We've got a rental firm that wants a battery-powered spraying multirotor to hire out to fruit and rice growers. Their customers are careless: hard landings, knocks in the yard, chemical left in the tank, arms not locked properly. It has to carry 20 litres (20 kg) and fly nine minutes a charge. I need up to 20 L/min in total, with drop size set from the remote, from about 100 microns for fine sprays to about 400 for coarse ones. They'll make up to 3,000 a year worth of demand for us.

They start from farm tracks, so with the blades turning it must stay inside 3 m by 3 m. Folded, it goes in a pickup bed, 1.9 m by 0.85 m. Two people lift it, so no more than 42 kg with the battery in and the tank empty. It must run on the packs they already own: 14 cells, 52.22 V, 15.5 Ah, 6.6 kg, 200 x 135 x 235 mm plus a handle on top, contacts in the underside, a guide groove down each side and a locking hole in one side. One person swaps a pack without tools. The tank is filled by hose through an opening of at least 150 mm. It gets hosed down after work, so IP55. And if an arm isn't locked open, its rotor must not start.

We make farm equipment in plastic and light metal. We can't lay up composites ourselves, and assembly is people with ordinary hand tools, so nothing should need skilled fitting on the line.

## Design

I start with weight, because it sets everything else. My budget for the machine with its pack is 33.2 kg. Adding up the pieces gives about 37.8 kg, an estimate until one is weighed, so I size for the heavier figure: 57.8 kg with a full tank, or 567 N, which is 142 N a rotor. For structure I use full thrust, 306 N a rotor. For landings I take 3 g downward and 1 g sideways.

**Lift inside three metres**

At the 3 m limit, six rotors in a ring can be about 1 m across, 4.7 m² of disc. Four in a square can be nearly 1.5 m, 7.1 m². Hover power falls with the square root of area, so six would need about 22% more. Four it is, but with one motor dead, it comes down, and that hazard stays open. The flight controller must keep it inside a mapped area clear of people, no more than 10 m up and no faster than 7 m/s, and stop the other rotors when one fails; these limits aren't in the model yet. It then falls for √(2 x 10 / 9.81) = 1.4 s and travels 10 m. Half a second to react adds 3.5 m, so a border of 20 m round the area is kept clear too.

I don't use the whole 1.5 m. Longer blades need longer arms, and the folded machine would grow to about 2.1 m. At 1,270 mm the rotors span about 2.58 by 2.67 m, with some 40 mm between neighbouring tips.

Each two-blade propeller needs about 8 N m at 1,620 rpm in loaded hover. Full thrust takes 4,300 W at 2,460 rpm, or 16.7 N m. A direct-drive outrunner with a 100 x 28 mm stator is rated at 9 N m and peaks at 20, so no gearbox has to survive the spray. Its bell turns on two sealed 6002 bearings on a fixed steel shaft.

Without composite lay-up, the blades are injection moulded in glass-filled nylon. Sections are flattened to about 5.4 mm so that they freeze without voids. The price is softness: I estimate that a damp blade would twist without limit at 3,300 rpm, and the unloaded motor reaches 59 x 52.22 = 3,080 at nominal voltage. At 4.2 V a cell it could reach about 3,470, so the controllers cap the speed at full thrust's 2,460, and the blades need a spin test. The blades fold on sleeved M8 bolts between aluminium plates, so a knock swings a blade before it breaks one.

**Arms that can't be left half locked**

The arms fold back along the body. On upright pins, the front and rear arms of one side would meet at the same height. I lean the pins along the arms instead, so a front motor ends about 125 mm above its hinge and a rear one about 235 mm below. The rear arm folds first, under the front one.

A screwed collar could lock each hinge, but a customer can leave it half turned. I use a swing bolt and cam lever. The cam goes 18 degrees past centre, and a nylon catch hooks over the handle. Disc springs set the pull to 900 N, 66 mm from the hinge: 59 N m, or about 86 N sideways at the rotor before the joint opens. A magnet in the lever works a Hall switch in the arm, and the controller starts no rotor without that signal.

At the hinge, 306 N x 688 mm is 211 N m. Two flanged bushes 36 mm apart take 5.8 kN each, 58 MPa on 10 x 10 mm; the bushes are carbon-filled PEEK rated at 150 MPa. The bolt sees about 370 MPa in bending and 76 in tension, under A4-80's yield of 600; its fatigue life has yet to be calculated. The arm is a bought carbon tube, 50 mm outside with a 1.5 mm wall. Where it leaves its socket it sees 176 N m, about 66 MPa. Aluminium of the same size would add about 150 g an arm.

Hinge bores must stay true, so I don't weld the frame: heat would soften the 6061-T6 and pull the bores about. Four forged and machined corners carry the forks, and sawn box beams slide onto their spigots with epoxy and M6 screws. The arm roots are forged too. The motor seats are moulded in glass-filled nylon, with steel sleeves so that the motor screws don't squeeze plastic.

**From tank to drop**

The frame's opening is 200 x 290 mm. Twenty litres dropped through it would be 345 mm deep and would push out the electronics. I hang the tank below, between the legs. It is rotationally moulded HDPE with a 3 mm wall, standing on a cross tube. Its weight lies some 40 mm behind that tube, so the four side screws that steady it also carry about 20 N each. The strainer leaves an opening of 167 mm. The filler sits under the fuselage, so a hose reaches it but a bucket can't be tipped over it.

Pressure nozzles fix the drop size by their tips and clog. Spinning discs set it by speed, so I hang one under each motor, in the downwash. For an 88 mm disc, drop size is roughly 3.8/ω x √(σ/ρD): about 120 microns at 8,500 rpm, 100 at 10,400 and 400 at 2,600. At 5 L/min and 100 microns the torque is 0.083 kg/s x 1,089 rad/s x (0.044 m)² = 0.175 N m at the lower disc's edge. A 50 mm motor rated at 0.14 would allow only 4.0 L/min a head there. I use a 64 mm one rated at 0.22, which leaves 0.045 for drag. It costs about 90 g more a head and needs a hood 80 mm deep, so the stem is kept to 308 mm to hold the discs at their height. Each stem hangs in a rubber bush, so a knock tilts it.

Two magnet-driven pumps share the flow, 10 L/min each. There is no shaft seal to be eaten by chemical. At 1 bar that is 17 W of hydraulic work; even at 30% efficiency it takes 0.06 N m at 9,000 rpm, against 0.1 rated. Solenoid valves close when power goes.

The landing gear is straight 25 mm aluminium tube in moulded tees, with two bent cross tubes. A one-piece hoop would be fewer parts, but one bad landing would scrap all of it. Here the firm replaces a leg.

**Pack, cables and water**

The pack drops down two moulded rails behind the tank, onto a blade socket with floating contacts. A spring plunger locks it; pull the knob and lift. Loaded hover draws about 125 A, through 25 mm² leads to a distribution board in the belly pan. A chafed arm feed could start a fire before the pack's own fuse blows, so each feed needs a fuse on that board, made for at least 60 V. Full thrust draws 88 A a feed, so the fuse is 125 A: with a quarter off for warmth, it still carries 94. Each arm has its own power cable, with slack at the hinge, running through rubber bushes and the tube to a speed controller beside the motor. That keeps the phase leads short and puts the finned, die-cast case in moving air. Hoses run below the rear arms and beside the front ones, clear of the rear arm that folds under.

Flight, spray and radio electronics sit on a moulded deck under the canopy. Foam gaskets 1.5 mm thick are squeezed to 1 mm by hard stops, so a fitter can't overtighten them. Covers are PC-ABS mouldings.

**Putting it together**

Beams and corners come first, then battery bay and belly pan. The tank slides into the finished landing gear from the front, and the two are brought up from below and screwed to the frame's sides. Motors, controllers and spray heads are bench sub-assemblies that go onto the arms. Deck, canopy, blades and pack finish it. An arm comes off at its hinge bolt and latch once its hose and its plugs in the belly pan are undone.

**Against the brief**

- 20 litres and 20 kg: the volume is met, since the tank holds 28 litres to its shoulder. The lift is to be tested; by calculation full thrust is 1,224 N against 567 N.
- Nine minutes: missed in practice. A mean 5.4 kW for 0.15 h is 810 Wh and the pack holds 809, so nothing is left. With a fifth in reserve it is about seven minutes, or six with the tank kept full (15.5 Ah x 0.8 / 125 A). Nine would then take 810 / 0.8, about 1,010 Wh, or 1,220 kept full, and more to lift the heavier pack: will the rental firm accept six to seven, or buy bigger packs, for which the bay must change?
- 20 L/min and 100 to 400 microns: to be tested. By calculation 4 x 5 L/min at 100 microns takes 0.175 N m a head, against 0.22 rated. Setting the disc speed from the remote, over the radio link, needs a trial too.
- 3 m square: met, 2.58 x 2.67 m.
- Folded 1.9 x 0.85 m: about 1.68 x 0.74 m by estimate, to be measured.
- 42 kg: 37.8 kg estimated, over my own budget but inside the limit; to be weighed.
- The firm's packs, swapped without tools: the bay is 202 mm wide for a 200 mm pack, and a knob frees it. Grooves, contacts and locking hole are assumed, so they must be checked against a real pack.
- Filler of 150 mm: met, 167 mm.
- IP55: to be tested.
- No start with an arm unlocked: to be tested on every arm; the switch should let go when a lever lifts 8 degrees.
- Hard landings: not shown. Legs, tees and sockets must be calculated at 3 g down with 1 g sideways, then drop-tested.
- Knocks in the yard: blades and stems give way; how hard a knock they survive is to be tested.
- Chemical left in the tank: to be soak-tested.
- Hand-tool assembly: missed in part. Bearings, motor shafts, pump spindles, hinge bushes, sleeves, threaded inserts and a clinch nut are pressed in, the filler collar and pump housings are welded on, motor magnets are glued, and terminals and busbars soldered, so the line needs a press, plastic welding machines, soldering irons and fixtures. To avoid that, these parts must come to the line ready joined, which will cost more.
- 3,000 a year: the processes suit it; not costed.

Other weak spots: a blown arm fuse stops a rotor, and the machine comes down.  Some strength cases, the board current paths and the canopy's warp are still unproven, and must be worked out before release.

The model that follows shows the distribution board bare: its four arm fuses still have to be laid out on it. That holds up its release, and so do the open tests, a trial of the flight limits and the speed cap, and the firm's answer on flying time.

design.py (build123d, millimetres) builds the pieces and their assembly, and ends with product, the parts list, where each made piece names the folder of its shop programs. Its other words: bodies: what moves as one, the first standing still; joins: how the copies of a body hold; joints: a tree, each at 0 in the pose drawn; stops: copies that meet at the end of a range; followers: pushed along until they touch; springs: their two ends; order: each copy with the way it comes from, and how far; show: about six seconds of the product at work; limbs: a latch, tab or flap that bends as part of its piece; carries: the load of its use; yearly: how many are made in a year; spec: the ratings, loads, sizes and flows of such a product; drives: what moves each axis; tools: tool points with their payload; balances: it walks, flies, swims or balances; harnesses: wires and cables with their ends, holds and runs, cut to length. Part 1 of 4:

FILE: design.py
"""Folding 20 litre spraying quadcopter with four centrifugal atomizers. z is up, x across, the nose points to -y."""
import math
from functools import cache

from build123d import *


CUT, KEEP = Mode.SUBTRACT, Mode.INTERSECT
DRAFT, BORE_DRAFT, DIE_DRAFT, FORGE_DRAFT = 1, 0.6, 2, 3
CLEAR = {2.9: 3.4, 3: 3.4, 4: 4.5, 5: 5.5, 6: 6.6, 8: 8.4}  # clearance holes by screw
GASKET_T, GASKET_SET = 1.5, 1  # closed-cell foam, free and squeezed
PILOT = 2.3  # for ST2.9 thread-forming screws
SIDES = (1, -1)

# Centre frame: four box beams on the spigots of four forged corners
FRAME_X, FRAME_Y, FRAME_Z = 115, 160, 712
BEAM_W, BEAM_H, BEAM_WALL, BEAM_R = 30, 60, 2, 2.5
FRAME_TOP, FRAME_BOTTOM = FRAME_Z + BEAM_H / 2, FRAME_Z - BEAM_H / 2
SHOULDER, SPIGOT_L, SPIGOT_R, SPIGOT_PLAY = 35, 42, 3, 0.3
SPIGOT_W, SPIGOT_H = BEAM_W - 2 * BEAM_WALL - SPIGOT_PLAY, BEAM_H - 2 * BEAM_WALL - SPIGOT_PLAY
SPIGOT_SCREWS = (10, 32)
LIGHTEN_D, LIGHTEN_Z, LIGHTEN_DEPTH = 19, 16, 46
STOCK, FORGE_R = 1.5, 2
CORNER_HALF = 17
CORNER_NOSE = [(2, -22, 8), (48, -42, 5), (48, 27, 5), (2, 22, 8)]
CORNER_POCKET, CORNER_POCKET_DEPTH = [(-8, -8, 6), (35, -31, 6), (35, 20, 6), (2, 16, 6), (-8, 8, 6)], 15
COVER_SCREW_IN, COVER_TAP, RIM_SCREW_Y = 20, 12, 52

# Arm fold: the pin leans along the arm, so that front arms rise and rear arms sink as they fold
HINGE_OUT, HINGE_SIDE, DIHEDRAL = 80, 24, 2
SKEW = {"front": -7, "rear": 11}
FOLD = {"front": 135, "rear": 135}
FORK_PLAN = [(38, -40, 6), (52, -54, 8), (86, -54, 8), (101, 0, 10), (101, 39, 8), (70, 39, 10), (52, 30, 10), (38, 30, 6)]
FORK_GAP, FORK_H, FORK_BACK, FORK_TIP = 46.1, 64, 25, 14
HINGE_D, HINGE_L, HINGE_SHANK, NUT_AF, NUT_POCKET = 10, 80, 58.5, 16.5, 2.5
HINGE_SPRING = (10.2, 20, 4.4, 4.5)  # four nested DIN 2093 A 20, 4.85 free: of their 6 kN, 4.5 reach the bushes' flanges, which hold a folded arm with 13 N m
BUSH_D, BUSH_L, BUSH_FLANGE_D, BUSH_FLANGE = 12, 9, 18, 1
CABLE_BORE, CABLE_FLARE, CORNER_BUSH_AT = 24, 6, -16
ROOT_PLAN = [(-31.5, -23, 5), (38, -23, 5), (38, 26, 5), (25, 36.3, 8), (-12, 36.3, 8), (-31.5, 8, 6)]
ROOT_LUG, ROOT_LUG_H = [(21, -52, 4), (44, -52, 4), (44, -16, 4), (21, -16, 4)], 36
ROOT_BLANK_H, ROOT_W, ROOT_SHOULDER, ROOT_SLOT, ROOT_SLOT_END = 60, 44, 25, 22, 18
SOCKET_D, SOCKET_FROM, SOCKET_FLOOR, SOCKET_TO, SOCKET_BORE, ROOT_BOLT_AT = 58, 30, 42, 112, 50.2, 92
HALL, HALL_AT, LOCK_MAGNET, LOCK_MAGNET_FACE = (6, 18), 78, (6, 4), 5.6  # 21 mT at a 10 mT switch, which lets go when the lever lifts 8 degrees

# Arm latch: a swing bolt and a cam lever that shuts 18 degrees past centre, under a safety catch; a locknut sets its disc springs to 900 N, 59 N m about the hinge
LATCH_X, LATCH_Y, LATCH_FACE, LATCH_FACE_FLOOR, LATCH_SLOT = -12, -66, 38, -54, 7
TRUNNION_D, TRUNNION_HEAD, TRUNNION_HOLE, TRUNNION_FLAT, TRUNNION_SEAT, CLIP_GROOVE, CLIP_D, CLIP_T = 14, (18, 2.5), 6.2, 5.5, 13, 12, 23, 1.3
LINK_L, NUT_ROOM = 80, (-31.5, LATCH_Y + 1.6, 20)  # floor, end and width of the notch that the nut swings in; its end stops the swing
SPRING_PAIRS, KEEPER_GAP, SPRING_SPARE = 3, 0.4, 0.45  # shutting lifts the keeper nut off the trunnion; the springs are then so far from flat
LATCH_SPRING = (6.2, 12.5, 1.4, 1.55)  # bore, outside, thickness and fitted height of a nested pair, DIN 2093 A 12.5; 1.7 free
LATCH_NUT_AT = TRUNNION_FLAT + SPRING_PAIRS * LATCH_SPRING[3]
CAM_R, CAM_THROW, CAM_PAST, LEVER_W, HANDLE_W, LEVER_SLOT, LEVER_PIN = 10, 3, 1, 20, 14, 7.4, 6
CAM_SEAT_R, CAM_SEAT_DEPTH, CAM_SEAT_FLOOR = 20, 1, -11
CAM_SEAT = (LATCH_FACE - CAM_SEAT_DEPTH + CAM_SEAT_R, LATCH_Y - CAM_PAST)
EYE_AT, EYE_D, EYE_W = LATCH_FACE - CAM_SEAT_DEPTH + CAM_R + CAM_THROW, 14, 7
LEVER_PLAN = [(0, -8, 3), (50, -2, 20), (88, -3, 3), (88, 5, 3), (62, 6, 4), (58, 13, 3), (50, 13, 3), (45, 6, 4), (0, 5, 3)]
CAM_ARC, LEVER_FREE, LEVER_OPEN, LINK_OPEN = (55, 240), 105, 112, 24
CATCH_AT, CATCH_W, CATCH_WALL, CATCH_T, CATCH_REST, CATCH_HOOK, CATCH_BARB, CATCH_TAB, CATCH_LIFT = 126, 10, 2, 1.4, 36.5, 45.4, 3.5, 58, 12

# Arm: carbon tube, hose clips
ARM_L, TUBE_D, TUBE_WALL, TUBE_END = 688, 50, 1.5, -88
TUBE_L = ARM_L + TUBE_END - SOCKET_FLOOR
CABLE_BUSH, LOOM_D, P_CLIP = 12, 11.2, (14, 12, 1)  # a clip's reach, width and thickness
HOSE_TURN = {"front": 90, "rear": 0}  # a front hose runs beside its tube, clear of the rear arm that folds under it
HOSE_D, HOSE_BORE, HOSE_CLIPS, HOSE_CLIP_W, HOSE_CLIP_WALL, HOSE_CLIP_BORE, HOSE_DROP = 12, 8, (210, 470), 14, 1.6, 49.2, 32.6

# Motor seat, in the rotor's frame: x outward along the tube, z along the rotor's axis
WALL = 2.5
POD_R, POD_NOSE, POD_TAIL, TAIL_HALF, SEAT_H, CAP_H, CAP_FLOOR = 65, 60, -156, 41, 44, 50, 4
CLAMP_SCREWS, CASE_SCREWS = ([(x, s * y) for x in row for s in SIDES] for row, y in (((-149, -99), 32.5), ((-149.7, -99), 33.7)))
CLAMP_BOSS, CLAMP_FLANGE, CLAMP_PAD, GUSSET = 11, 4, 9, (48, 2.2, 24)  # the seat is bonded to the tube, 1 MPa at full thrust; the cap's screws take 1 N m, 14 MPa under their washers
HEAT_INSERT, SEAT_WASHER, CASE_PILOT_L = (5, 6, 9), (10, 1), 9  # thread, hole and length; the insert's knurl melts into the wall, and the screw's washer is captive
MOTOR_SLEEVE_D, ROOF = 10, 3.5  # sleeves carry the motor screws' preload through roof and guard
PEG_AT, PEG_D = -122, 6
SEAT_RIB_HALF, SEAT_RIB_Y, SEAT_RIB_H, FLOOR_RIB_H = 54.2, 32.5, 12, 8
NOSE_SCREWS = [(28, s * 41) for s in SIDES]
ESC_SLOT, PLUG_ROOM = (-77.5, 21, 71), 0.8  # middle, length, width of the opening for terminals and plugs
PHASE_X, PHASE_HOLE = 46.5, 14
LENS_D, LENS_OUT, LENS_FLANGE, LENS_WALL, LED_T = 36, 14, 42, 2, 6
GUARD_R, GUARD_H, GUARD_WALL, GUARD_VENTS = 60, 25, 2.5, 12

# Speed controller: a board in a finned case
ESC_X, ESC_L, ESC_W, ESC_ROOM, ESC_WALL, ESC_FIN, ESC_FINS, ESC_FIN_PITCH = -109, 92, 80, 9, 2.5, 12, 8, 6.5
ESC_Z, ESC_BOSS, ESC_TAP = SEAT_H + GASKET_SET, 6.5, 5.5
BOARD_T = 1.6
ESC_BOARD, ESC_WAIST, ESC_BOARD_Z, ESC_HOLES = (84, 70), (15, 56), 3, [(12, 23), (12, -23), (-38, 0)]  # the waist: where it ends, and its width
ESC_PAD, ESC_PAD_T, ESC_PEDESTAL = (10, 26, 35), 1, 1.2  # middle, length, width
ESC_LEADS_X, ESC_PLUGS_X, ESC_PITCH, ESC_LEAD_HOLE = 36, 25.8, 12.6, 6.2
ESC_TERMINALS = {net: (ESC_LEADS_X, k * ESC_PITCH) for k, net in enumerate(("VBAT", "U", "V", "W", "GND"), -2)}
TERMINAL_D, TERMINAL_L, RING_T = 9, 10, 1

# Rotor motor: 100 x 28 stator, 36 slots and 42 poles on a fixed shaft; heights from the motor's foot
FOOT_Z = SEAT_H + GUARD_WALL
FOOT_CIRCLE, POST_D, POST_H = 60, 13, 14
STATOR_D, STATOR_BORE, STATOR_H, STATOR_Z, SLOTS, POLES = 100, 78, 28, 28, 36, 42
CARRIER_BORE, CARRIER_HUB, CARRIER_HUB_H, CARRIER_FINS, FIN_TIP_R = 71, 24, 24, (-17, 0, 17), 29
AIR_INLET = (30, 10)  # four windows in the carrier's foot let air in to the fins, and water out
AIR_GAP, MAGNET_T, CAN_D, CAN_Z = 0.5, 2.5, 110, 26
CAN_BORE = STATOR_D + 2 * (AIR_GAP + MAGNET_T)
BELL_TOP, BELL_RIM, BELL_SPIGOT, BELL_SPIGOT_D, BELL_WALL, BELL_HUB, BELL_HUB_L, BELL_LIP, SPOKES = 80, 11, 5, 107, 2.5, 39, 41, 28, 8
BEARING = (15, 32, 9)  # 6002-2RS
BEARING_SPLIT, BEARING_Z, SPACER_L = 20.4, 42, 10
SHAFT_TOP = BEARING_Z + 2 * BEARING[2] + SPACER_L
SHAFT_COLLAR, SHAFT_FOOT_Z, SHAFT_TAP, RETAINER = 19, 10, 13, (18, 1.6)
PRESS, BEARING_PRESS, BOND_PLAY, CAST_STOCK = 0.03, 0.02, 0.06, 0.6

# Propeller: 50 x 20 inch, 144 N at 1,620 rpm and 8 N m in loaded hover, 306 N at 2,460 rpm and 4,300 W. Rows are radius, chord, thickness, blade angle
# Sections have little camber and their mass at 40% of the chord: damp, a blade twists 1.7 degrees at full thrust and would diverge at 3,300 rpm
PROP_D, PIVOT_R, CLAMP_T, CLAMP_END_R, CLAMP_EYE = 1270, 32, 3, 15, 22
SLEEVE_D, BLADE_ROOT_R, BLADE_ROOT_T, BLADE_ROOT_L, SHIM_D, SHIM_T = 12, 18, 10, 40, 28, 1
BLADE_ROWS = [(73, 46, 14, 0), (97, 56, 13, 8), (130, 78, 11, 18), (175, 94, 9, 21.5), (240, 92, 8.5, 19.5), (320, 82, 7.8, 16), (410, 70, 6.8, 13.5), (500, 58, 5.3, 12), (570, 48, 3.9, 11), (615, 38, 3, 10.5), (635, 22, 2.2, 10)]
BLADE_WALL, BLADE_BLEND = 5.4, 8  # thicker aerofoils are flattened to this, so that they freeze without voids
BLADE_AXIS, BLADE_CAMBER, BLADE_EDGE, BLADE_FOLD = 0.3, 0.015, 0.9, 90
HUB_Z = FOOT_Z + BELL_TOP
BLADE_SPRING = (12.2, 25, 0.7, 1.2)  # DIN 2093 C 25; 1.6 free, 450 N fitted
SLEEVE_L = BLADE_ROOT_T + 2 * SHIM_T + BLADE_SPRING[3]
BLADE_Z = HUB_Z + CLAMP_T + SHIM_T + BLADE_ROOT_T / 2

# Stem and atomizer; the atomizer's heights count from the stem's lower end
STEM_D, STEM_WALL, STEM_L, STEM_SOCKET, STEM_SCREW, PIPE_D, PIPE_WALL, PIPE_IN = 30, 1, 308, 30, 13.5, 8, 1, 17
STEM_BUSH_D, STEM_GAP = 36, 3  # the stem hangs in a rubber bush: it swings at 9 Hz, under the rotor's 21 to 41, and gives way to a knock
RUBBER_GRIP = 0.7
BOOT_BORE = (STEM_D - RUBBER_GRIP) / 2
BOOT = [(BOOT_BORE, -46), (18, -46), (24, -34), (24, -26), (29, -20), (29, -12), (35, -5), (35, 0), (32, 0), (32, -4), (26.5, -11), (26.5, -19), (21.5, -25), (21.5, -33), (17, -40), (BOOT_BORE, -40)]
ATOMIZER_Z = -CAP_H - STEM_GAP - STEM_L
HOOD = [(30, 0), (33, -68), (59.8, -76), (60, -80)]
HOOD_RIM, HOOD_TEETH, TOOTH_W, TOOTH_L = 4, 36, 3.5, 8  # fixed teeth break up what the disc throws off
SPINNER_D, SPINNER_L, SPINNER_CIRCLE, SPINNER_FLANGE, DISC_CIRCLE, DISC_Z = 52, 64, 45, 32, 23, -80
DISC_D, UPPER_DISC_D, DISC_T, DISC_GAP, DISC_VANES, VANE_R = 88, 84, 2, 4, 18, 19
PIPE_L = STEM_L + STEM_GAP + CAP_FLOOR + PIPE_IN - DISC_Z + DISC_T
VALVE_INLET, VALVE_H, VALVE_BARB, BARB_LEAN, VALVE_SCREWS = -46, 27, 28, 50, [(-36, s * 20) for s in SIDES]
VALVE_SLOT_X, VALVE_SEAL, UNIT_SEAL = VALVE_INLET - 2.5, (28, 2), (14, 1.5)

# Landing gear
GEAR_D, GEAR_WALL, GEAR_FIT, FITTING_D, FITTING_L = 25, 1.5, 25.4, 32, 50
GRIP_D, GRIP_W = 24.96, 3  # four ribs without draft in each bore bear on the tube
SKID_X, SKID_L, SKID_SLEEVE_D, SKID_SLEEVE_L, SKID_CAP_L = 345, 880, 42, 305, 12
SKID_Z = SKID_SLEEVE_D / 2
LEG_Y = FRAME_Y - SHOULDER - sum(SPIGOT_SCREWS) / 2
LEG_LEAN, TEE_FLOOR, TEE_L, TEE_BOLT, TEE_PAD = 18.5, 16, 54, 38, 16.3
LEG_RUN = (FRAME_BOTTOM - SKID_Z) / math.cos(math.radians(LEG_LEAN))
LEG_TOP_X = SKID_X - LEG_RUN * math.sin(math.radians(LEG_LEAN))
LEG_FLOOR, LEG_SOCKET_L, LEG_BOLT, LEG_PLATE, LEG_PLATE_W, LEG_RIB, LEG_RIB_T = 9, 58, 40, 4.4, 42, 29, 4
LEG_L = LEG_RUN - LEG_FLOOR - TEE_FLOOR
BRACE_Z = 305
BRACE_RUN = (BRACE_Z - SKID_Z) / math.cos(math.radians(LEG_LEAN))
BRACE_X = SKID_X - BRACE_RUN * math.sin(math.radians(LEG_LEAN))
CROSS_RUN, CROSS_BEND = 248, 75  # two bent cross tubes tie the legs; the tank stands on the front one

# Tank, filled with 20 litres; it holds 28 to the shoulder. Rings are height, half width, front, rear, front and rear chamfer (across, along)
TANK_HALF, TANK_TOP, TANK_BOTTOM, TANK_WALL, TANK_R, FILLER_Y, OUTLET_Y, PROBE_Y = 215, 420, 205, 3, 14, -135, -145, -186
TANK_RINGS = [(TANK_BOTTOM, 55, -205, -80, (24, 24), (24, 24)), (282, TANK_HALF, -285, 168, (95, 95), (55, 55)), (330, TANK_HALF, -285, 168, (95, 95), (55, 55)),
              (404, 188, -277, 158, (78, 78), (44, 44)), (TANK_TOP, 160, -255, 138, (64, 64), (34, 34))]
TANK_SCREW_Y, INSERT_D, INSERT_L, INSERT_R, SADDLE_D = 34, 12, 10, 3, 26
NECK_D, NECK_H, NECK_WALL = 190, 30, 3.8
OUTLET_D, OUTLET_L, OUTLET_BORE = 44, 20, 24.5
COLLAR_H, COLLAR_GRIP, SEAL_T, CAP_D, CAP_GRIP, CAP_CROWN, CAP_RIBS, VENT_D = 68, 24, 2, 206, 18, 34, 16, 16
SEAL_SET = 0.8 * SEAL_T
COLLAR_Z = TANK_TOP + NECK_H
SPONGE_T, SPONGE_SET, CAP_SPIGOT_D = 4, 2.8, 182  # 110 N, 10 N m to shut
FILLER_Z = COLLAR_Z + COLLAR_H + SPONGE_SET
LUG_R, LUG_PLAY, LUG_Z, LUG_T, CAP_LUG, CAP_FREE, CAP_TURN = 99.4, 0.8, -8.5, 3, (-13.5, 4.5), 45, 77  # a bayonet of four lugs; heights from the collar's rim
COLLAR_LUG = [(-16.5, -4), (-16.5, LUG_Z - LUG_T), (CAP_LUG[0], LUG_Z - LUG_T), (CAP_LUG[0], LUG_Z), (CAP_LUG[1], LUG_Z), (16.5, LUG_Z + 2), (16.5, -4)]  # stop, land and ramp

# Outlet tee and magnetic-drive pumps; a pump's heights count from the tee's end
TEE_D, TEE_BORE, TEE_HALF, TEE_RISE, PROBE_D, PROBE_NUT = 30, 24, 40, 42, 12, (17, 5)
STUB_D, STUB_PITCH, STUB_L, STUB_HEAD, STUB_FLANGE, STUB_SPIGOT, STUB_KEY = 24, 1.5, 22, 36, 3, 8, 17  # its thread is chased after moulding
STUB_Z = TANK_BOTTOM - OUTLET_L + TANK_WALL
PUMP_Z = TANK_BOTTOM - OUTLET_L - SEAL_SET - TEE_RISE
DRAIN_Z, PROBE_Z = PUMP_Z - TEE_D / 2 - 8 - SEAL_SET, TANK_BOTTOM - SEAL_SET  # the level sensor comes dry with 0.2 litres left
VOLUTE_D, VOLUTE_OUT, VOLUTE_H, PUMP_COLLAR, PUMP_INLET, PUMP_CIRCLE = 40, 49, 19, 14, 20, 56
PUMP_PORT, PORT_D, PORT_L, PORT_TAP = (-13, 50, 10), 17, 16, 9  # off the axis, length, height; the boss for a push-in fitting
PUSH_IN_D, PUSH_IN_L = 20, 23
CUP_D, CUP_L, CUP_WALL, CUP_FLANGE, SPINDLE_D, SPINDLE_SEAT, SPINDLE_L = 28, 24, 1.5, 2.5, 4, 3.96, 40
THRUST_D, THRUST_Z, THRUST_T = 8, 11.5, 1  # a boss in the inlet takes the impeller's thrust and shuts the spindle in
IMPELLER_D, IMPELLER_HUB, IMPELLER_VANES, PUMP_MOTOR_D, PUMP_MOTOR_L, PUMP_FLANGE = 36, 10, 6, 54, 80, 65

# Battery, which drops down two guides onto its socket
BATTERY_W, BATTERY_D, BATTERY_H, BATTERY_Z, BATTERY_LIFT = 200, 135, 235, 285, 420
CARRIER_T, CARRIER_BEND, CARRIER_HALF, CARRIER_NECK, CARRIER_SHELF, CARRIER_CHEEK = 2, 2, 101, 78, 107, 97
CARRIER_Y = FRAME_Y + BEAM_W / 2
BATTERY_Y = CARRIER_Y + 31
CARRIER_WINDOWS = [(574, 136, 212), (408, 130, 60)]  # height of the middle, width, height; the rear camera sees 32 degrees up and to each side
GUIDE_Y, GUIDE_Z, GUIDE_L, GUIDE_W, GUIDE_H, GUIDE_SCREW, GUIDE_SLOPE = 235, 365, 130, 16, 10, 42, 30
BATTERY_RAMP = (8, 22, 16)  # depth, height and width of the ramp that pushes the plunger back
PLUNGER_Y, PLUNGER_Z, PLUNGER_LIFT, CLINCH_HOLE, CLINCH_D, CLINCH_H = 259, 400, 7, 14, 17.4, 6.7
STAY_Z, STAY_W, STAY_T, STAY_SCREW, STAY_HOLE, STAY_FLAT, STAY_ANGLE = 452, 22, 3, 78, 6, 96, 35  # a cranked bar ties the carrier to the rear legs
STAY_RUN = (STAY_Z - SKID_Z) / math.cos(math.radians(LEG_LEAN))
STAY_X = SKID_X - STAY_RUN * math.sin(math.radians(LEG_LEAN))
CHEEK_TOP, SOCKET_Z, SOCKET_SCREW, STUD_X = 440, 305, 46, 18
SOCKET_BODY, SOCKET_BLADES, SOCKET_LUG = (36, 62, 24), (38, 54), (10, 40)  # half width, depth and top; from and to; face and height
SOCKET_BOX, LEAD_D = (23, 64), 9.2  # depth and top of the terminal box

# Belly pan, deck and canopy
SHELL = 2
PAN_HALF, PAN_ROOM, PAN_DEPTH = (106, 170), (96, 141), 18
PAN_Z, DECK_Z = FRAME_BOTTOM - GASKET_SET - PAN_DEPTH, FRAME_TOP + GASKET_SET
FRAME_GASKET, FRAME_GASKET_W, STOP_D = (PAN_HALF[0], 151), 5, 10
RIM_SCREWS = [(i * FRAME_X, j * RIM_SCREW_Y) for i in SIDES for j in SIDES]
COVER_SCREWS = [(i * (FRAME_X - COVER_SCREW_IN), j * FRAME_Y) for i in SIDES for j in SIDES]
DECK_TOP, GASKET_W, POST_L, POST_OUT = DECK_Z + SHELL, 4, 9, 6.5
CANOPY_Z, CANOPY_TOP, CANOPY_R, CANOPY_WALL = DECK_TOP + GASKET_SET, 874, 9, 2.3
CANOPY_RINGS = [(CANOPY_Z, 152, -208, 202, (90, 54), (50, 40)), (822, 147, -201, 195, (85, 51), (50, 40)), (CANOPY_TOP, 112, -50, 172, (60, 36), (35, 28))]
FIN_RINGS = [(CANOPY_TOP - 20, 33, 52, 168, (8, 8), (14, 14)), (966, 23, 62, 125, (7, 7), (10, 10))]
CANOPY_SCREWS = [(i * 158, j * 70) for i in SIDES for j in SIDES]
DECK_WINDOWS = [(s * 76, 0, 32, 132) for s in SIDES]
DECK_RIM, DECK_GRID, DECK_RIB_T, DECK_RIB_H = (95, 138), (56, 70), 1.5, 12  # ribs lift the deck's first mode to 100 Hz, over the blades' 82
DAMPER_HOLE, DAMPER_FLANGE = 4.3, 2  # the flight board floats in four silicone grommets

# Boards (middle, size, holes) and bought modules (place, size)
PACK_VOLTS, PACK_AMPS, ARM_AMPS, PHASE_AMPS = 52.22, 125, 31, 47  # in loaded hover
POWER_BOARD = ((0, 10), (150, 80), [(i * 70, j * 35) for i in SIDES for j in SIDES])
LEADS_Y, LEAD_HOLE, ARM_PLUG_X, BUSBAR, BUSBAR_Y = 40, 7.5, 38, (96, 8, 2), (5.5, -5.5)
FLIGHT_PORTS = {"front radar": ("+12VB", (26, -32)), "camera": ("+12VC", (-26, -32)), "front RTK": ("+12VA", (0, -32)), "rear radar": ("+12VB", (26, 32)),
                "radio": ("+12VA", (-26, 32)), "rear RTK": ("+12VA", (0, 32)), "front stereo": ("+12VC", (-42, -10)), "rear stereo": ("+12VC", (-42, 10))}
BATTERY_PORT = (42, -12)
FLIGHT_BOARD = ((0, -45), (96, 76), [(i * 43, j * 33) for i in SIDES for j in SIDES])
SPRAY_BOARD = ((0, 42), (96, 66), [(i * 43, j * 28) for i in SIDES for j in SIDES])
RADAR, RADAR_Y = (90, 20, 58), (-160, 180)
RADIO, RADIO_Y = (70, 36, 16), 138
MASTS, MAST_D, MAST_SOCKET, GNSS_D, GNSS_H = [(0, -118, 34), (0, 96, 150)], 12, 14, 30, 56
AERIALS, AERIAL_D, AERIAL_L = [(s * 139, y) for y in (-34, 34) for s in SIDES], 11, 140
STEREO, STEREO_Y = (120, 24, 22), (-120, 120)
METER, METER_Y, METER_PORT, METER_AXIS, METER_DROP = (70, 64, 38), -10, 16, -24, 28
GIMBAL_Y, GIMBAL_DROP, CAMERA = -196, 28, 24
GROMMETS, GROMMET_HOLE = [(STUD_X, LEADS_Y), (-STUD_X, LEADS_Y), (78, -66), (-78, -66), (72, 95)], 16
CABLE_D, TWIN_CABLE_D = 4.4, 7
NECK_HOLE, METER_PLUG = 13, (0, -44)
PAN_VENT = (-72, 95)


def sin(degrees):
    return math.sin(math.radians(degrees))


def cos(degrees):
    return math.cos(math.radians(degrees))


def tan(degrees):
    return math.tan(math.radians(degrees))


def around(diameter, count, first=0):
    """Points evenly spaced on a circle."""
    return [(diameter / 2 * cos(first + 360 * k / count), diameter / 2 * sin(first + 360 * k / count)) for k in range(count)]


def level(z):
    return Plane.XY.offset(z)


def outline(points, plane=Plane.XY):
    """Sketch of a polygon; a third number rounds that corner."""
    with BuildSketch(plane) as drawn:
        Polygon(*[p[:2] for p in points], align=None)
        for x, y, radius in (p for p in points if len(p) > 2):
            fillet(drawn.vertices().sort_by_distance((x, y, 0))[0], radius)
    return drawn.sketch


def discs(points, diameter, plane=Plane.XY):
    """Sketch of equal circles."""
    with BuildSketch(plane) as drawn:
        with Locations(*points):
            Circle(diameter / 2)
    return drawn.sketch


def panel(length, width, radius=0, at=(0, 0), plane=Plane.XY):
    """Sketch of a rectangle, with round corners if a radius is given."""
    with BuildSketch(plane) as drawn:
        with Locations(at):
            RectangleRounded(length, width, radius) if radius else Rectangle(length, width)
    return drawn.sketch


def spokes(inner, outer, width, count, z=0, first=0):
    """Sketch of radial bars between two radii."""
    with BuildSketch(level(z)) as drawn:
        with PolarLocations((inner + outer) / 2, count, first):
            Rectangle(outer - inner, width)
    return drawn.sketch


def section(points):
    """Sketch of a half section (radius, height), to revolve about z."""
    return outline(points, Plane.XZ)


def ring(bore, outside, low, high):
    return section([(bore / 2, low), (outside / 2, low), (outside / 2, high), (bore / 2, high)])


def downward(sketch):
    """The same sketch facing the other way, for a drafted extrusion to that side."""
    return [-face for face in sketch.faces()]


def peg(start, way, diameter, length, draft=0, mode=Mode.ADD):
    """A round boss or hole from a point along a direction, narrowing by its draft."""
    with Locations(Plane(start, z_dir=way).location):
        if draft:
            Cone(diameter / 2, diameter / 2 - length * tan(draft), length, align=ON_END, mode=mode)
        else:
            Cylinder(diameter / 2, length, align=ON_END, mode=mode)


def block(xs, ys, zs, mode=Mode.ADD, frame=Location()):
    """A box between two x, two y and two z of a frame."""
    with Locations(frame * Pos(sum(xs) / 2, sum(ys) / 2, sum(zs) / 2)):
        Box(abs(xs[1] - xs[0]), abs(ys[1] - ys[0]), abs(zs[1] - zs[0]), mode=mode)


def blind_thread(start, way, size, depth):
    """A tapped blind hole, with the tap drill three pitches deeper."""
    peg(start, way, size, depth, mode=CUT)
    peg(start, way, size - PITCH[size], depth + 3 * PITCH[size], mode=CUT)


ON_END = (Align.CENTER, Align.CENTER, Align.MIN)
PITCH = {3: 0.5, 4: 0.7, 5: 0.8, 6: 1, 8: 1.25, 10: 1.5}
ORIGIN, X, Y, Z = Vector(0, 0, 0), Vector(1, 0, 0), Vector(0, 1, 0), Vector(0, 0, 1)
CENTRE = [(0, 0)]
FAR = 200


# ---------------------------------------------------------------- centre frame
def beam_holes(half):
    return [s * (half - SHOULDER - d) for s in SIDES for d in SPIGOT_SCREWS]


def beam(half, pilots=()):
    with BuildPart() as part:
        extrude(panel(BEAM_W, BEAM_H, BEAM_R, plane=Plane.YZ), half - SHOULDER, both=True)
        extrude(panel(BEAM_W - 2 * BEAM_WALL, BEAM_H - 2 * BEAM_WALL, BEAM_R - BEAM_WALL, plane=Plane.YZ), half, both=True, mode=CUT)
        for x in beam_holes(half):
            peg((x, 0, 0), Y, CLEAR[6], BEAM_W, mode=CUT)
        for x in pilots:
            peg((x, 0, BEAM_H / 2), -Z, PILOT, BEAM_H, mode=CUT)
    return part.part


def make_long_beam():
    return beam(FRAME_Y, (RIM_SCREW_Y, -RIM_SCREW_Y))


def make_short_beam():
    return beam(FRAME_X)


def fork_frame(end, hand=1):
    """The hinge in a corner's coordinates: z along the pin, x out along the cheeks."""
    return Pos(HINGE_OUT, hand * HINGE_SIDE, 0) * Rot(0, -DIHEDRAL - SKEW[end], 0)


def spigot_plane(side):
    """The shoulder that a beam stops on: its normal runs into the beam."""
    way = Vector(-cos(45), side * sin(45), 0)
    return Plane(way * SHOULDER, x_dir=(cos(45), side * sin(45), 0), z_dir=way)


def handed(part, hand):
    return part if hand > 0 else mirror(part, Plane.XZ)


def forged(plan, height):
    """A lump of a forging: drafted both ways from the parting, with round edges."""
    with BuildPart() as part:
        extrude(plan, height / 2, taper=FORGE_DRAFT)
        fillet(part.edges().group_by(Axis.Z)[-1], FORGE_R)
        mirror(about=Plane.XY)
    return part.part


@cache
def corner_forging(end):
    def leg(side, across):
        tip = spigot_plane(side).from_local_coords((across, 0, SPIGOT_L + 2 * STOCK))
        return tip.X, tip.Y, 5

    plan = [*CORNER_NOSE, leg(1, CORNER_HALF), leg(1, -CORNER_HALF), (-CORNER_HALF / cos(45), 0, 6), leg(-1, -CORNER_HALF), leg(-1, CORNER_HALF)]
    with BuildPart() as part:
        extrude(outline(FORK_PLAN), FORK_H * 0.75, taper=FORGE_DRAFT)
        mirror(about=Plane.XY)
        block((-FAR, FAR), (-FAR, FAR), (-FORK_H / 2, FORK_H / 2), KEEP, fork_frame(end))
        cheeks = part.faces().sort_by(Axis.Z)
        fillet(cheeks[0].edges() + cheeks[-1].edges(), FORGE_R)
        add(forged(outline(plan), BEAM_H))
        extrude(downward(outline(CORNER_POCKET, level(BEAM_H / 2))), CORNER_POCKET_DEPTH, taper=2 * FORGE_DRAFT, mode=CUT)
        extrude(outline(CORNER_POCKET, level(-BEAM_H / 2)), CORNER_POCKET_DEPTH, taper=2 * FORGE_DRAFT, mode=CUT)
        floors = [f for f in part.faces().filter_by(Plane.XY) if abs(f.center().Z) < BEAM_H / 2 - 1]
        fillet([e for f in floors for e in f.edges()], 3)
    return part.part


@cache
def corner(end):
    fork = fork_frame(end)
    with BuildPart() as part:
        add(corner_forging(end))
        block((-FORK_BACK, FAR), (-FAR, FAR), (-FORK_GAP / 2, FORK_GAP / 2), CUT, fork)
        block((FORK_TIP, FAR), (-FAR, FAR), (-FAR, FAR), CUT, fork)
        for at, size in (((0, 0), HINGE_D), ((LATCH_X, LATCH_Y), TRUNNION_D)):
            extrude(discs([at], size, Plane(fork)), FORK_H, both=True, mode=CUT)
        floor, inner, width = NUT_ROOM
        block((floor, 0), (-FAR, inner), (-width / 2, width / 2), CUT, fork)
        peg(Plane(fork).from_local_coords((floor, inner, 0)), Plane(fork).x_dir, width, -floor, mode=CUT)
        with BuildSketch(Plane(fork).offset(FORK_H / 2 - NUT_POCKET)) as pocket:
            RegularPolygon(NUT_AF / 2, 6, major_radius=False)
            fillet(pocket.vertices(), 1.6)
        extrude(amount=2 * NUT_POCKET, mode=CUT)
        for side in SIDES:
            seat = spigot_plane(side)
            with BuildSketch(seat):
                Rectangle(2 * CORNER_HALF + 2, BEAM_H + 2)
                RectangleRounded(SPIGOT_W, SPIGOT_H, SPIGOT_R, mode=CUT)
            extrude(amount=SPIGOT_L, mode=CUT)
            extrude(panel(2 * CORNER_HALF + 2, BEAM_H + 2, plane=seat.offset(SPIGOT_L)), 4 * STOCK, mode=CUT)
            extrude(discs([(0, s * LIGHTEN_Z) for s in SIDES], LIGHTEN_D, seat.offset(SPIGOT_L)), -LIGHTEN_DEPTH, mode=CUT)
            for along in SPIGOT_SCREWS:
                peg(seat.from_local_coords((-SPIGOT_W / 2, 0, along)), seat.x_dir, 6, SPIGOT_W, mode=CUT)
            blind_thread(spigot_plane(-1).z_dir * COVER_SCREW_IN + Z * side * BEAM_H / 2, Z * -side, 5, COVER_TAP)
        peg((HINGE_OUT, 0, 0), -X, CABLE_BORE, HINGE_OUT + SHOULDER + 5, mode=CUT)
        peg(X * (HINGE_OUT - FORK_BACK + 4), -X, CABLE_BORE + 2 * CABLE_FLARE, CABLE_FLARE, 45, CUT)
    return part.part


def make_front_right_corner():
    return corner("front")


def make_front_left_corner():
    return mirror(corner("front"), Plane.XZ)


def make_rear_left_corner():
    return corner("rear")


def make_rear_right_corner():
    return mirror(corner("rear"), Plane.XZ)


# ---------------------------------------------------------------- arm fold and latch
def knuckle_frame(end, hand=1):
    """The hinge in an arm root's coordinates, whose x is the tube's axis."""
    return Pos(0, hand * HINGE_SIDE, 0) * Rot(0, -SKEW[end], 0)


def sensor_seat(end, hand=1):
    """On a root's socket, under the shut lever; its normal runs into the tube."""
    return Plane(knuckle_frame(end, hand) * Plane((HALL_AT, -hand * (HINGE_SIDE + SOCKET_D / 2), 0), X, Y * hand).location)


MAGNET_SEAT = Plane((HALL_AT - EYE_AT, LOCK_MAGNET_FACE, 0), X, -Y)


@cache
def root_forging():
    mouth, lean = SOCKET_TO + 2 * STOCK, SOCKET_D * tan(FORGE_DRAFT)
    with BuildPart() as part:
        peg(ORIGIN, X, SOCKET_D, FAR)
        extrude(section([(SOCKET_FROM, 0), (SOCKET_FROM + lean, -SOCKET_D), (mouth - lean, -SOCKET_D), (mouth, 0), (mouth - lean, SOCKET_D), (SOCKET_FROM + lean, SOCKET_D)]), SOCKET_D, both=True, mode=KEEP)
        add(forged(outline(ROOT_PLAN), ROOT_BLANK_H))
        add(forged(outline(ROOT_LUG), ROOT_LUG_H))
    return part.part


@cache
def arm_root(end):
    knuckle, wide = knuckle_frame(end), (-FAR, FAR)
    bore = SOCKET_BORE / 2
    with BuildPart() as part:
        add(root_forging())
        block((-FAR, -FORK_BACK), wide, wide, CUT, knuckle)
        for side in SIDES:
            block((-FAR, ROOT_SHOULDER), wide, (side * ROOT_W / 2, side * FAR), CUT, knuckle)
        block((-FAR, ROOT_SLOT_END), wide, (-ROOT_SLOT / 2, ROOT_SLOT / 2), CUT, knuckle)
        block((LATCH_FACE, FAR), (-FAR, LATCH_FACE_FLOOR), wide, CUT, knuckle)
        block(wide, (-FAR, LATCH_Y + 3), (-LATCH_SLOT / 2, LATCH_SLOT / 2), CUT, knuckle)
        block((SOCKET_TO, FAR), wide, wide, CUT)
        extrude(discs(CENTRE, BUSH_D, Plane(knuckle)), ROOT_W, both=True, mode=CUT)
        revolve(outline([(ROOT_SLOT_END - 6, 0), (SOCKET_TO, 0), (SOCKET_TO, bore + 0.8), (SOCKET_TO - 0.8, bore), (SOCKET_FLOOR, bore),
                         (SOCKET_FLOOR, CABLE_BORE / 2), (ROOT_SLOT_END - 6, CABLE_BORE / 2)]), Axis.X, mode=CUT)
        extrude(discs([(ROOT_BOLT_AT, 0)], CLEAR[5]), SOCKET_D, both=True, mode=CUT)
        extrude(discs(CENTRE, HALL[0] + 0.1, sensor_seat(end)), HALL[1], mode=CUT)
        with BuildSketch(Plane(knuckle).offset(CAM_SEAT_FLOOR)):  # the hollow that keeps the cam on its lug
            with Locations(CAM_SEAT):
                Circle(CAM_SEAT_R)
                Rectangle(3 * CAM_SEAT_R, 2 * CAM_R, mode=KEEP)
        extrude(amount=ROOT_W, mode=CUT)
    return part.part


def make_front_right_root():
    return arm_root("front")


def make_front_left_root():
    return mirror(arm_root("front"), Plane.XZ)


def make_rear_left_root():
    return arm_root("rear")


def make_rear_right_root():
    return mirror(arm_root("rear"), Plane.XZ)


def make_hinge_bush():
    with BuildPart() as part:
        revolve(ring(HINGE_D + 0.04, BUSH_D + 2 * PRESS, -BUSH_L, 0))
        revolve(ring(HINGE_D + 0.04, BUSH_FLANGE_D, 0, BUSH_FLANGE))
    return part.part


def make_hinge_bolt():
    """Fitted hexagon bolt with a ground shank."""
    with BuildPart() as part:
        with BuildSketch():
            RegularPolygon(8, 6, major_radius=False)
        extrude(amount=6.4)
        peg(ORIGIN, -Z, HINGE_D - 0.03, HINGE_SHANK)
        peg(Z * -HINGE_SHANK, -Z, HINGE_D, HINGE_L - HINGE_SHANK)
    return part.part


def trunnion_profile():
    radius, head, foot = (TRUNNION_D - 0.06) / 2, FORK_H / 2 + 0.1, -FORK_H / 2 - 4
    return [(radius - 0.5, foot), (radius, foot + 0.5), (radius, head), (TRUNNION_HEAD[0] / 2, head), (TRUNNION_HEAD[0] / 2, head + TRUNNION_HEAD[1])]


def make_latch_trunnion():
    profile, groove = trunnion_profile(), -FORK_H / 2 - 0.1
    with BuildPart() as part:
        revolve(section([(0, profile[0][1]), *profile, (0, profile[-1][1])]))
        revolve(ring(CLIP_GROOVE, CLIP_D, groove - CLIP_T - 0.05, groove), mode=CUT)  # DIN 6799
        extrude(discs(CENTRE, TRUNNION_HOLE, Plane.YZ), TRUNNION_D, both=True, mode=CUT)
        extrude(panel(TRUNNION_D, TRUNNION_SEAT, plane=Plane.YZ.offset(-TRUNNION_FLAT)), -TRUNNION_D, mode=CUT)
    return part.part


def make_trunnion_clip():
    with BuildPart() as part:
        revolve(ring(CLIP_GROOVE, CLIP_D, 0, CLIP_T))
        block((0, CLIP_D), (-0.42 * CLIP_GROOVE, 0.42 * CLIP_GROOVE), (0, CLIP_T), CUT)
    return part.part


def make_latch_link():
    """DIN 444 eye bolt M6."""
    with BuildPart() as part:
        Cylinder(EYE_D / 2, EYE_W)
        peg(ORIGIN, -X, 6, LINK_L)
        Hole((LEVER_PIN + 0.12) / 2)
    return part.part


def disc_spring(bore, outside, thickness, height):
    """It stands on its outer edge."""
    with BuildPart() as part:
        revolve(section([(outside / 2 - 0.3, 0), (outside / 2, 0), (outside / 2, thickness), (bore / 2 + 0.3, height), (bore / 2, height), (bore / 2, height - thickness)]))
    return part.part


def make_latch_spring():
    """Nested pairs in series, from z = 0 upward."""
    pair = disc_spring(*LATCH_SPRING)
    with BuildPart() as part:
        with Locations(*[Pos(0, 0, (k + k % 2) * LATCH_SPRING[3]) * Rot(180 * (k % 2), 0, 0) for k in range(SPRING_PAIRS)]):
            add(pair)
    return part.part


@cache
def lever_forging():
    with BuildPart() as part:
        add(forged(discs([(-CAM_THROW, -CAM_PAST)], 2 * (CAM_R + STOCK + 1)), LEVER_W))
        add(forged(outline(LEVER_PLAN), HANDLE_W))
    return part.part


def make_latch_lever():
    with BuildPart() as part:
        add(lever_forging())
        with BuildSketch(level(-LEVER_W)):  # the cam, milled round to a run-out at each side of the handle
            with BuildLine(mode=Mode.PRIVATE):
                track = CenterArc((-CAM_THROW, -CAM_PAST), CAM_R + 5, *CAM_ARC)
            SlotArc(track, 10)
        extrude(amount=2 * LEVER_W, mode=CUT)
        block((-FAR, EYE_D / 2 + 2), (-FAR, FAR), (-LEVER_SLOT / 2, LEVER_SLOT / 2), CUT)
        Hole(LEVER_PIN / 2)
        extrude(discs(CENTRE, LOCK_MAGNET[0] + 0.1, MAGNET_SEAT), LOCK_MAGNET[1], both=True, mode=CUT)
    return part.part


def catch_side(end):
    """How far the face of a catch's leaf stands off the tube's axis."""
    return (CATCH_AT - CATCH_W / 2) * tan(abs(SKEW[end])) - HANDLE_W / 2 - 0.4


def latch_catch(end):
    """A ring on the arm tube, along z, with a rest for the lever. Its hook rides over the closing lever, and a thumb lifts it again."""
    side, foot = catch_side(end), TUBE_D / 4
    back, tip = side - CATCH_T, side + CATCH_BARB
    with BuildPart() as part:
        peg(ORIGIN, Z, TUBE_D + 2 * CATCH_WALL, CATCH_W / 2, DRAFT)
        extrude(outline([(foot, back), (CATCH_HOOK + CATCH_T, back), (CATCH_HOOK + CATCH_T, side + 1.4), (CATCH_HOOK + 6.5, back), (CATCH_TAB, back),
                         (CATCH_TAB, side), (CATCH_HOOK + 7, side), (CATCH_HOOK + 1, tip), (CATCH_HOOK, tip), (CATCH_HOOK, side), (foot, side)]), CATCH_W / 2, taper=BORE_DRAFT)
        extrude(panel(CATCH_REST - foot, WALL, at=((CATCH_REST + foot) / 2, tip + WALL)), CATCH_W / 2, taper=BORE_DRAFT)
        peg(ORIGIN, Z, TUBE_D + 0.1, CATCH_W / 2, -BORE_DRAFT, CUT)
        mirror(about=Plane.XY)
    return part.part


def make_front_latch_catch():
    return latch_catch("front")


def make_rear_latch_catch():
    return latch_catch("rear")


def pipe(diameter, wall, length, holes=(), hole=CLEAR[5]):
    """A tube along z with cross holes: (height, direction in degrees, and a size if it differs)."""
    with BuildPart() as part:
        revolve(ring(diameter - 2 * wall, diameter, 0, length))
        for z, turn, *size in holes:
            way = Vector(cos(turn), sin(turn), 0)
            peg(Z * z - way * diameter, way, size[0] if size else hole, 2 * diameter, mode=CUT)
    return part.part


def make_arm_tube():
    with BuildPart() as part:
        add(pipe(TUBE_D, TUBE_WALL, TUBE_L, [(ROOT_BOLT_AT - SOCKET_FLOOR, 0)]))
        peg(Z * (TUBE_L + PEG_AT - TUBE_END), X, PEG_D + 0.1, TUBE_D, mode=CUT)
        for at in (sensor_seat(end).origin for end in SKEW):
            peg((-at.Z, -TUBE_D, at.X - SOCKET_FLOOR), Y, HALL[0] + 0.5, 2 * TUBE_D, mode=CUT)
    return part.part


def make_hose_clip():
    with BuildPart() as part:
        for y, bore in ((0, HOSE_CLIP_BORE), (-HOSE_DROP, HOSE_D)):
            peg((0, y, 0), Z, bore + 2 * HOSE_CLIP_WALL, HOSE_CLIP_W / 2, DRAFT)
        for y, bore in ((0, HOSE_CLIP_BORE), (-HOSE_DROP, HOSE_D)):
            peg((0, y, 0), Z, bore, HOSE_CLIP_W / 2, -BORE_DRAFT, CUT)
        for y, mouth in ((TUBE_D / 2, 0.7 * TUBE_D), (-HOSE_DROP - HOSE_D, 0.7 * HOSE_D)):
            extrude(downward(panel(mouth, 22, at=(0, y), plane=level(HOSE_CLIP_W / 2))), HOSE_CLIP_W / 2, taper=DRAFT, mode=CUT)
        mirror(about=Plane.XY)
    return part.part


CLIP_EYE = Vector(P_CLIP[0], 0, HOSE_D / 2 + P_CLIP[2] + 0.3)


def make_p_clip():
    """Cushioned clip for the hose, which runs along y."""
    reach, width, band = P_CLIP
    with BuildPart() as part:
        extrude(outline([(-5.5, -width / 2, 4), (reach, -width / 2), (reach, width / 2), (-5.5, width / 2, 4)]), band)
        peg(CLIP_EYE - Y * width / 2, Y, HOSE_D + 2 * band, width)
        peg(CLIP_EYE - Y * width / 2, Y, HOSE_D, width, mode=CUT)
        Hole(CLEAR[5] / 2)
    return part.part


# ---------------------------------------------------------------- motor seat
def pod_plan(inset=0, tail=POD_TAIL):
    """The seat seen from above: a drum with a flat nose for the light, and a tail along the tube."""
    with BuildSketch() as plan:
        Circle(POD_R - inset)
        with Locations((tail / 2, 0)):
            RectangleRounded(-tail, 2 * (TAIL_HALF - inset), 7 - inset)
        with Locations((POD_NOSE - inset + POD_R / 2, 0)):
            Rectangle(POD_R, 2 * POD_R, mode=CUT)
        fillet([v for v in plan.vertices() if v.X > -POD_R], 16)
    return plan.sketch


def screw_bosses(points, width, plane=Plane.XY):
    """Sketch of the bosses of a tray: the first two run on into its rear corners, the others into its sides."""
    with BuildSketch(plane) as drawn:
        for k, (x, y) in enumerate(points):
            back = width * (k < 2)
            with Locations((x - back / 2, y + math.copysign(width / 2, y))):
                RectangleRounded(width + back, 2 * width, width / 2 - 0.5)
    return drawn.sketch


def make_motor_seat():
    tray = (TUBE_END + POD_TAIL + 1) / 2
    with BuildPart() as pocket:
        extrude(downward(panel(TUBE_END - POD_TAIL - WALL - ROOF, 2 * (TAIL_HALF - ROOF), 4, (tray, 0), level(SEAT_H))), SEAT_H - ROOF, taper=BORE_DRAFT)
        peg(ORIGIN, -X, TUBE_D + 2 * WALL, FAR, mode=CUT)
        extrude(screw_bosses(CLAMP_SCREWS, CLAMP_BOSS), SEAT_H, taper=BORE_DRAFT, mode=CUT)
        extrude(panel(WALL, 3 * TAIL_HALF, at=(tray, 0)), SEAT_H - 14, taper=BORE_DRAFT, mode=CUT)
    with BuildPart() as part:
        extrude(pod_plan(), SEAT_H, taper=DRAFT)
        extrude(pod_plan(WALL, TUBE_END - PLUG_ROOM), SEAT_H - ROOF, taper=DRAFT, mode=CUT)
        split(bisect_by=level(GASKET_SET), keep=Keep.TOP)  # the slit across which four screws draw the cap onto the tube
        for side in SIDES:
            extrude(downward(panel(2 * SEAT_RIB_HALF, 2, at=(0, side * SEAT_RIB_Y), plane=level(SEAT_H - WALL))), SEAT_RIB_H, taper=DRAFT)
        for x, y in NOSE_SCREWS:
            peg((x, y, 0), Z, POST_OUT, SEAT_H - WALL, -BORE_DRAFT)
            peg((x, y, 0), Z, PILOT + 0.05, 9, BORE_DRAFT, CUT)
            peg((x, y, SEAT_H), -Z, 3.6, SEAT_H - 11, BORE_DRAFT, CUT)
        add(pocket.part, mode=CUT)
        peg(X * (TUBE_END + 2), -X, TUBE_D + 0.1, FAR, mode=CUT)
        peg(X * (POD_NOSE - 2 * WALL), X, LENS_D, 3 * WALL, mode=CUT)
        extrude(discs(CASE_SCREWS + CENTRE, ESC_BOSS, level(SEAT_H)), GASKET_SET)  # stops for the controller case, and the sprue's pad
        for x, y in CLAMP_SCREWS:
            peg((x, y, GASKET_SET), Z, HEAT_INSERT[1] + 0.1, SEAT_H - CASE_PILOT_L, BORE_DRAFT, CUT)
        for x, y in CASE_SCREWS:
            peg((x, y, ESC_Z), -Z, PILOT + 0.05, CASE_PILOT_L, BORE_DRAFT, CUT)
        for points, size in ((around(FOOT_CIRCLE, 4, 45), MOTOR_SLEEVE_D), ([(PHASE_X, 0)], PHASE_HOLE + 0.1)):
            extrude(downward(discs(points, size, level(SEAT_H))), ROOF, taper=BORE_DRAFT, mode=CUT)
        extrude(panel(*ESC_SLOT[1:], 3, (ESC_SLOT[0], 0), level(SEAT_H - ROOF)), ROOF, taper=3, mode=CUT)
    return part.part


def make_seat_cap(moulded=False):
    with BuildPart() as room:
        extrude(downward(pod_plan(WALL, TUBE_END)), CAP_H - CAP_FLOOR, taper=DRAFT)
        fillet(room.edges().group_by(Axis.Z)[0], 2.5)
    run, thick, deep = GUSSET
    with BuildPart() as gussets:
        for side in SIDES:
            extrude(downward(panel(run + 8, thick, at=(TUBE_END + 4 - run / 2, side * (TAIL_HALF - 1.8)), plane=level(-1))), deep, taper=BORE_DRAFT)
        split(bisect_by=Plane((TUBE_END - run, 0, -CLAMP_FLANGE / 2), z_dir=(deep, 0, run)), keep=Keep.TOP)
    with BuildPart() as part:
        extrude(downward(pod_plan(0, TUBE_END - WALL)), CAP_H, taper=DRAFT)
        fillet(part.edges().group_by(Axis.Z)[0], 5.5)
        extrude(downward(panel(TUBE_END - POD_TAIL + 4, 2 * TAIL_HALF - 1, 7, ((TUBE_END + POD_TAIL) / 2 + 2, 0))), CLAMP_FLANGE, taper=DRAFT)
        with BuildSketch(Plane.XY):
            Polygon((POD_TAIL, 0), (TUBE_END, 0), (TUBE_END, TUBE_D / 2 + WALL), (POD_TAIL + 1, TUBE_D / 2 + WALL), align=None)
        revolve(axis=Axis.X, revolution_arc=-180)
        add(gussets.part)
        for x, y in CLAMP_SCREWS:
            extrude(downward(panel(CLAMP_BOSS, CLAMP_BOSS + 7, 5, (x, y - math.copysign(3.8, y)))), CLAMP_PAD, taper=DRAFT)
        add(room.part, mode=CUT)
        with BuildSketch(level(CAP_FLOOR - CAP_H)):
            with PolarLocations((STEM_D / 2 + POD_R - 2) / 2, 3, -90, 270):
                Rectangle(POD_R - 2 - STEM_D / 2, 2)
            Rectangle(2 * (POD_NOSE - 2), 2 * POD_R, mode=KEEP)
        extrude(amount=FLOOR_RIB_H, taper=DRAFT)
        peg(X * (TUBE_END + 2), -X, TUBE_D, FAR, mode=CUT)
        peg(X * (POD_NOSE - 2 * WALL), X, LENS_D, 3 * WALL, mode=CUT)
        peg((PEG_AT, 0, -TUBE_D / 2 - 1), Z, PEG_D, 3.5, DRAFT)
        peg(Z * -CAP_H, -Z, STEM_BUSH_D + 2 * WALL + 1, STEM_SOCKET, DRAFT)
        peg(Z * -CAP_H, -Z, STEM_BUSH_D - RUBBER_GRIP, STEM_SOCKET, -BORE_DRAFT, CUT)
        for x, y in NOSE_SCREWS:
            peg((x, y, 0), -Z, 11.5, CAP_H - 1, -BORE_DRAFT)
            peg((x, y, -WALL), -Z, 7, CAP_H, -BORE_DRAFT, CUT)
        extrude(discs(NOSE_SCREWS, CLEAR[2.9]), -WALL, mode=CUT)
        extrude(discs(CLAMP_SCREWS, CLEAR[5] + 0.3, level(-CLAMP_PAD)), CLAMP_PAD, taper=BORE_DRAFT, mode=CUT)
        for points, size in ((CENTRE, STEM_D - 2 * STEM_WALL), (VALVE_SCREWS, CLEAR[3])):
            extrude(discs(points, size, level(-CAP_H)), CAP_FLOOR, taper=BORE_DRAFT, mode=CUT)
        extrude(panel(2 * HOSE_D + 2, HOSE_D + 1, 6, (VALVE_SLOT_X, 0), level(-CAP_H)), CAP_FLOOR, taper=BORE_DRAFT, mode=CUT)
        if not moulded:
            peg(Z * (-CAP_H - STEM_GAP - STEM_SCREW), Y, CLEAR[2.9], STEM_D, mode=CUT)
    return part.part

def seat_gasket_plan():
    """One side of the seam between seat and cap, from the tube to the lens."""
    outer, inner = pod_plan(0, TUBE_END - 2 * WALL), pod_plan(WALL + 0.3, TUBE_END)
    with BuildSketch() as plan:
        add(outer)
        add(inner, mode=CUT)
        Polygon((-FAR, TUBE_D / 2), (0, TUBE_D / 2), (0, LENS_D / 2), (FAR, LENS_D / 2), (FAR, FAR), (-FAR, FAR), align=None, mode=KEEP)
    return plan.sketch


def gasket(plan):
    with BuildPart() as part:
        extrude(plan, GASKET_T)
    return part.part


def make_seat_gasket():
    return gasket(seat_gasket_plan())


def make_motor_guard():
    top, sill = GUARD_R - 1, GUARD_WALL
    with BuildPart() as part:
        revolve(section([(FOOT_CIRCLE / 2 - 7, 0), (GUARD_R - 2, 0), (GUARD_R, sill), (top, GUARD_H), (top - GUARD_WALL + 0.4, GUARD_H), (top - GUARD_WALL, GUARD_WALL, 1), (FOOT_CIRCLE / 2 - 7, GUARD_WALL)]))
        extrude(downward(spokes(top - 6, GUARD_R + 4, 9, GUARD_VENTS, GUARD_H, 15)), GUARD_H - sill, taper=4, mode=CUT)
        extrude(discs(around(FOOT_CIRCLE, 4, 45), MOTOR_SLEEVE_D + 0.4), GUARD_WALL, mode=CUT)
        extrude(discs([(PHASE_X, 0)], PHASE_HOLE + 4.4), 2 * GUARD_WALL, mode=CUT)
    return part.part


def make_motor_sleeve():
    with BuildPart() as part:
        revolve(ring(6.4, MOTOR_SLEEVE_D, 0, ROOF + GUARD_WALL))
        revolve(ring(6.4, RETAINER[0], -RETAINER[1], 0))
    return part.part


def make_light_lens():
    radius, top = LENS_D / 2, LENS_OUT + WALL
    with BuildPart() as part:
        revolve(section([(radius - LENS_WALL, -LENS_WALL), (LENS_FLANGE / 2, -LENS_WALL), (LENS_FLANGE / 2, 0), (radius, 0), (radius, WALL), (radius - 2, top, 6), (0, top),
                         (0, top - LENS_WALL), (radius - 2 - LENS_WALL, top - LENS_WALL, 4), (radius - LENS_WALL - 0.06, WALL)]))
    return part.part


def make_arm_light():
    with BuildPart() as part:
        peg(Z * -LENS_WALL, Z, LENS_D - 2 * LENS_WALL - 0.2, LED_T - 2)
        extrude(discs(around(14, 3), 5, level(LED_T - 2 - LENS_WALL)), 2)
    return part.part


def esc_screws():
    return [(x - ESC_X, y) for x, y in CASE_SCREWS]


def controller_gasket_plan():
    bosses = screw_bosses(esc_screws(), ESC_BOSS + 5)
    with BuildSketch() as plan:
        RectangleRounded(ESC_L, ESC_W, 7)
        RectangleRounded(ESC_L - 2 * ROOF, ESC_W - 2 * ROOF, 3.5, mode=CUT)
        add(bosses)
        RectangleRounded(ESC_L, ESC_W, 7, mode=KEEP)
        with Locations(*esc_screws()):
            Circle(ESC_BOSS / 2 + 0.2, mode=CUT)
    return plan.sketch


def make_controller_gasket():
    return gasket(controller_gasket_plan())


def make_controller_case(cast=False):
    roof, seat = ESC_ROOM + ESC_WALL, ESC_BOARD_Z + BOARD_T
    with BuildPart() as room:
        extrude(panel(ESC_L - 2 * ESC_WALL, ESC_W - 2 * ESC_WALL, 4.5), ESC_ROOM, taper=3)
        extrude(downward(screw_bosses(esc_screws(), ESC_BOSS + 1.5, level(ESC_ROOM))), ESC_ROOM, taper=3, mode=CUT)
        extrude(downward(panel(ESC_PAD[1] + 1, ESC_PAD[2] + 1, 2, (ESC_PAD[0], 0), level(ESC_ROOM))), ESC_PEDESTAL, taper=10, mode=CUT)
    with BuildPart() as part:
        extrude(panel(ESC_L, ESC_W, 7), roof, taper=DIE_DRAFT)
        fillet(part.edges().group_by(Axis.Z)[-1], 2)
        with BuildSketch(level(roof)):
            with GridLocations(1, ESC_FIN_PITCH, 1, ESC_FINS):
                SlotOverall(ESC_L - 8, 2.6)
        extrude(amount=ESC_FIN, taper=2.5)
        add(room.part, mode=CUT)
        for x, y in esc_screws():
            peg((x, y, roof), -Z, CLEAR[3], roof, -DIE_DRAFT, CUT)
        for x, y in ESC_HOLES:
            peg((x, y, seat), Z, 6, ESC_ROOM - seat, -3)
            extrude(panel(8, ESC_FIN_PITCH, 2, (x, y), level(roof)), 2, taper=3)
        for x, y in ESC_HOLES * (not cast):
            blind_thread((x, y, seat), Z, 3, ESC_TAP)
    return part.part


def board_edge(size, waist=None):
    x, y = size[0] / 2, size[1] / 2
    half = [(x, y), (waist[0], y), (waist[0], waist[1] / 2), (-x, waist[1] / 2)] if waist else [(x, y), (-x, y)]
    return half + [(u, -v) for u, v in half[::-1]]


def board(size, holes, leads=(), lead_hole=0, waist=None, hole=3.2):
    with BuildPart() as part:
        extrude(outline(board_edge(size, waist)), BOARD_T)
        extrude(discs(holes, hole), BOARD_T, mode=CUT)
        if leads:
            extrude(discs(leads, lead_hole), BOARD_T, mode=CUT)
    return part.part


def make_controller_board():
    return board(ESC_BOARD, ESC_HOLES, list(ESC_TERMINALS.values()), ESC_LEAD_HOLE, ESC_WAIST)


def make_controller_terminal():
    """Tinned brass post, soldered into the board."""
    with BuildPart() as part:
        peg(ORIGIN, -Z, TERMINAL_D, TERMINAL_L)
        peg(ORIGIN, Z, ESC_LEAD_HOLE - 0.2, BOARD_T + 0.4)
        peg(Z * -TERMINAL_L, Z, 4, TERMINAL_L - 1, mode=CUT)
    return part.part


def make_thermal_pad():
    with BuildPart() as part:
        extrude(panel(*ESC_PAD[1:], 2), -ESC_PAD_T)
    return part.part


# ---------------------------------------------------------------- rotor motor
def air_inlets():
    with BuildPart() as part:
        extrude(spokes(FIN_TIP_R - 3.5, STATOR_D / 2 - 4, AIR_INLET[0], 4), AIR_INLET[1], taper=5)
    return part.part
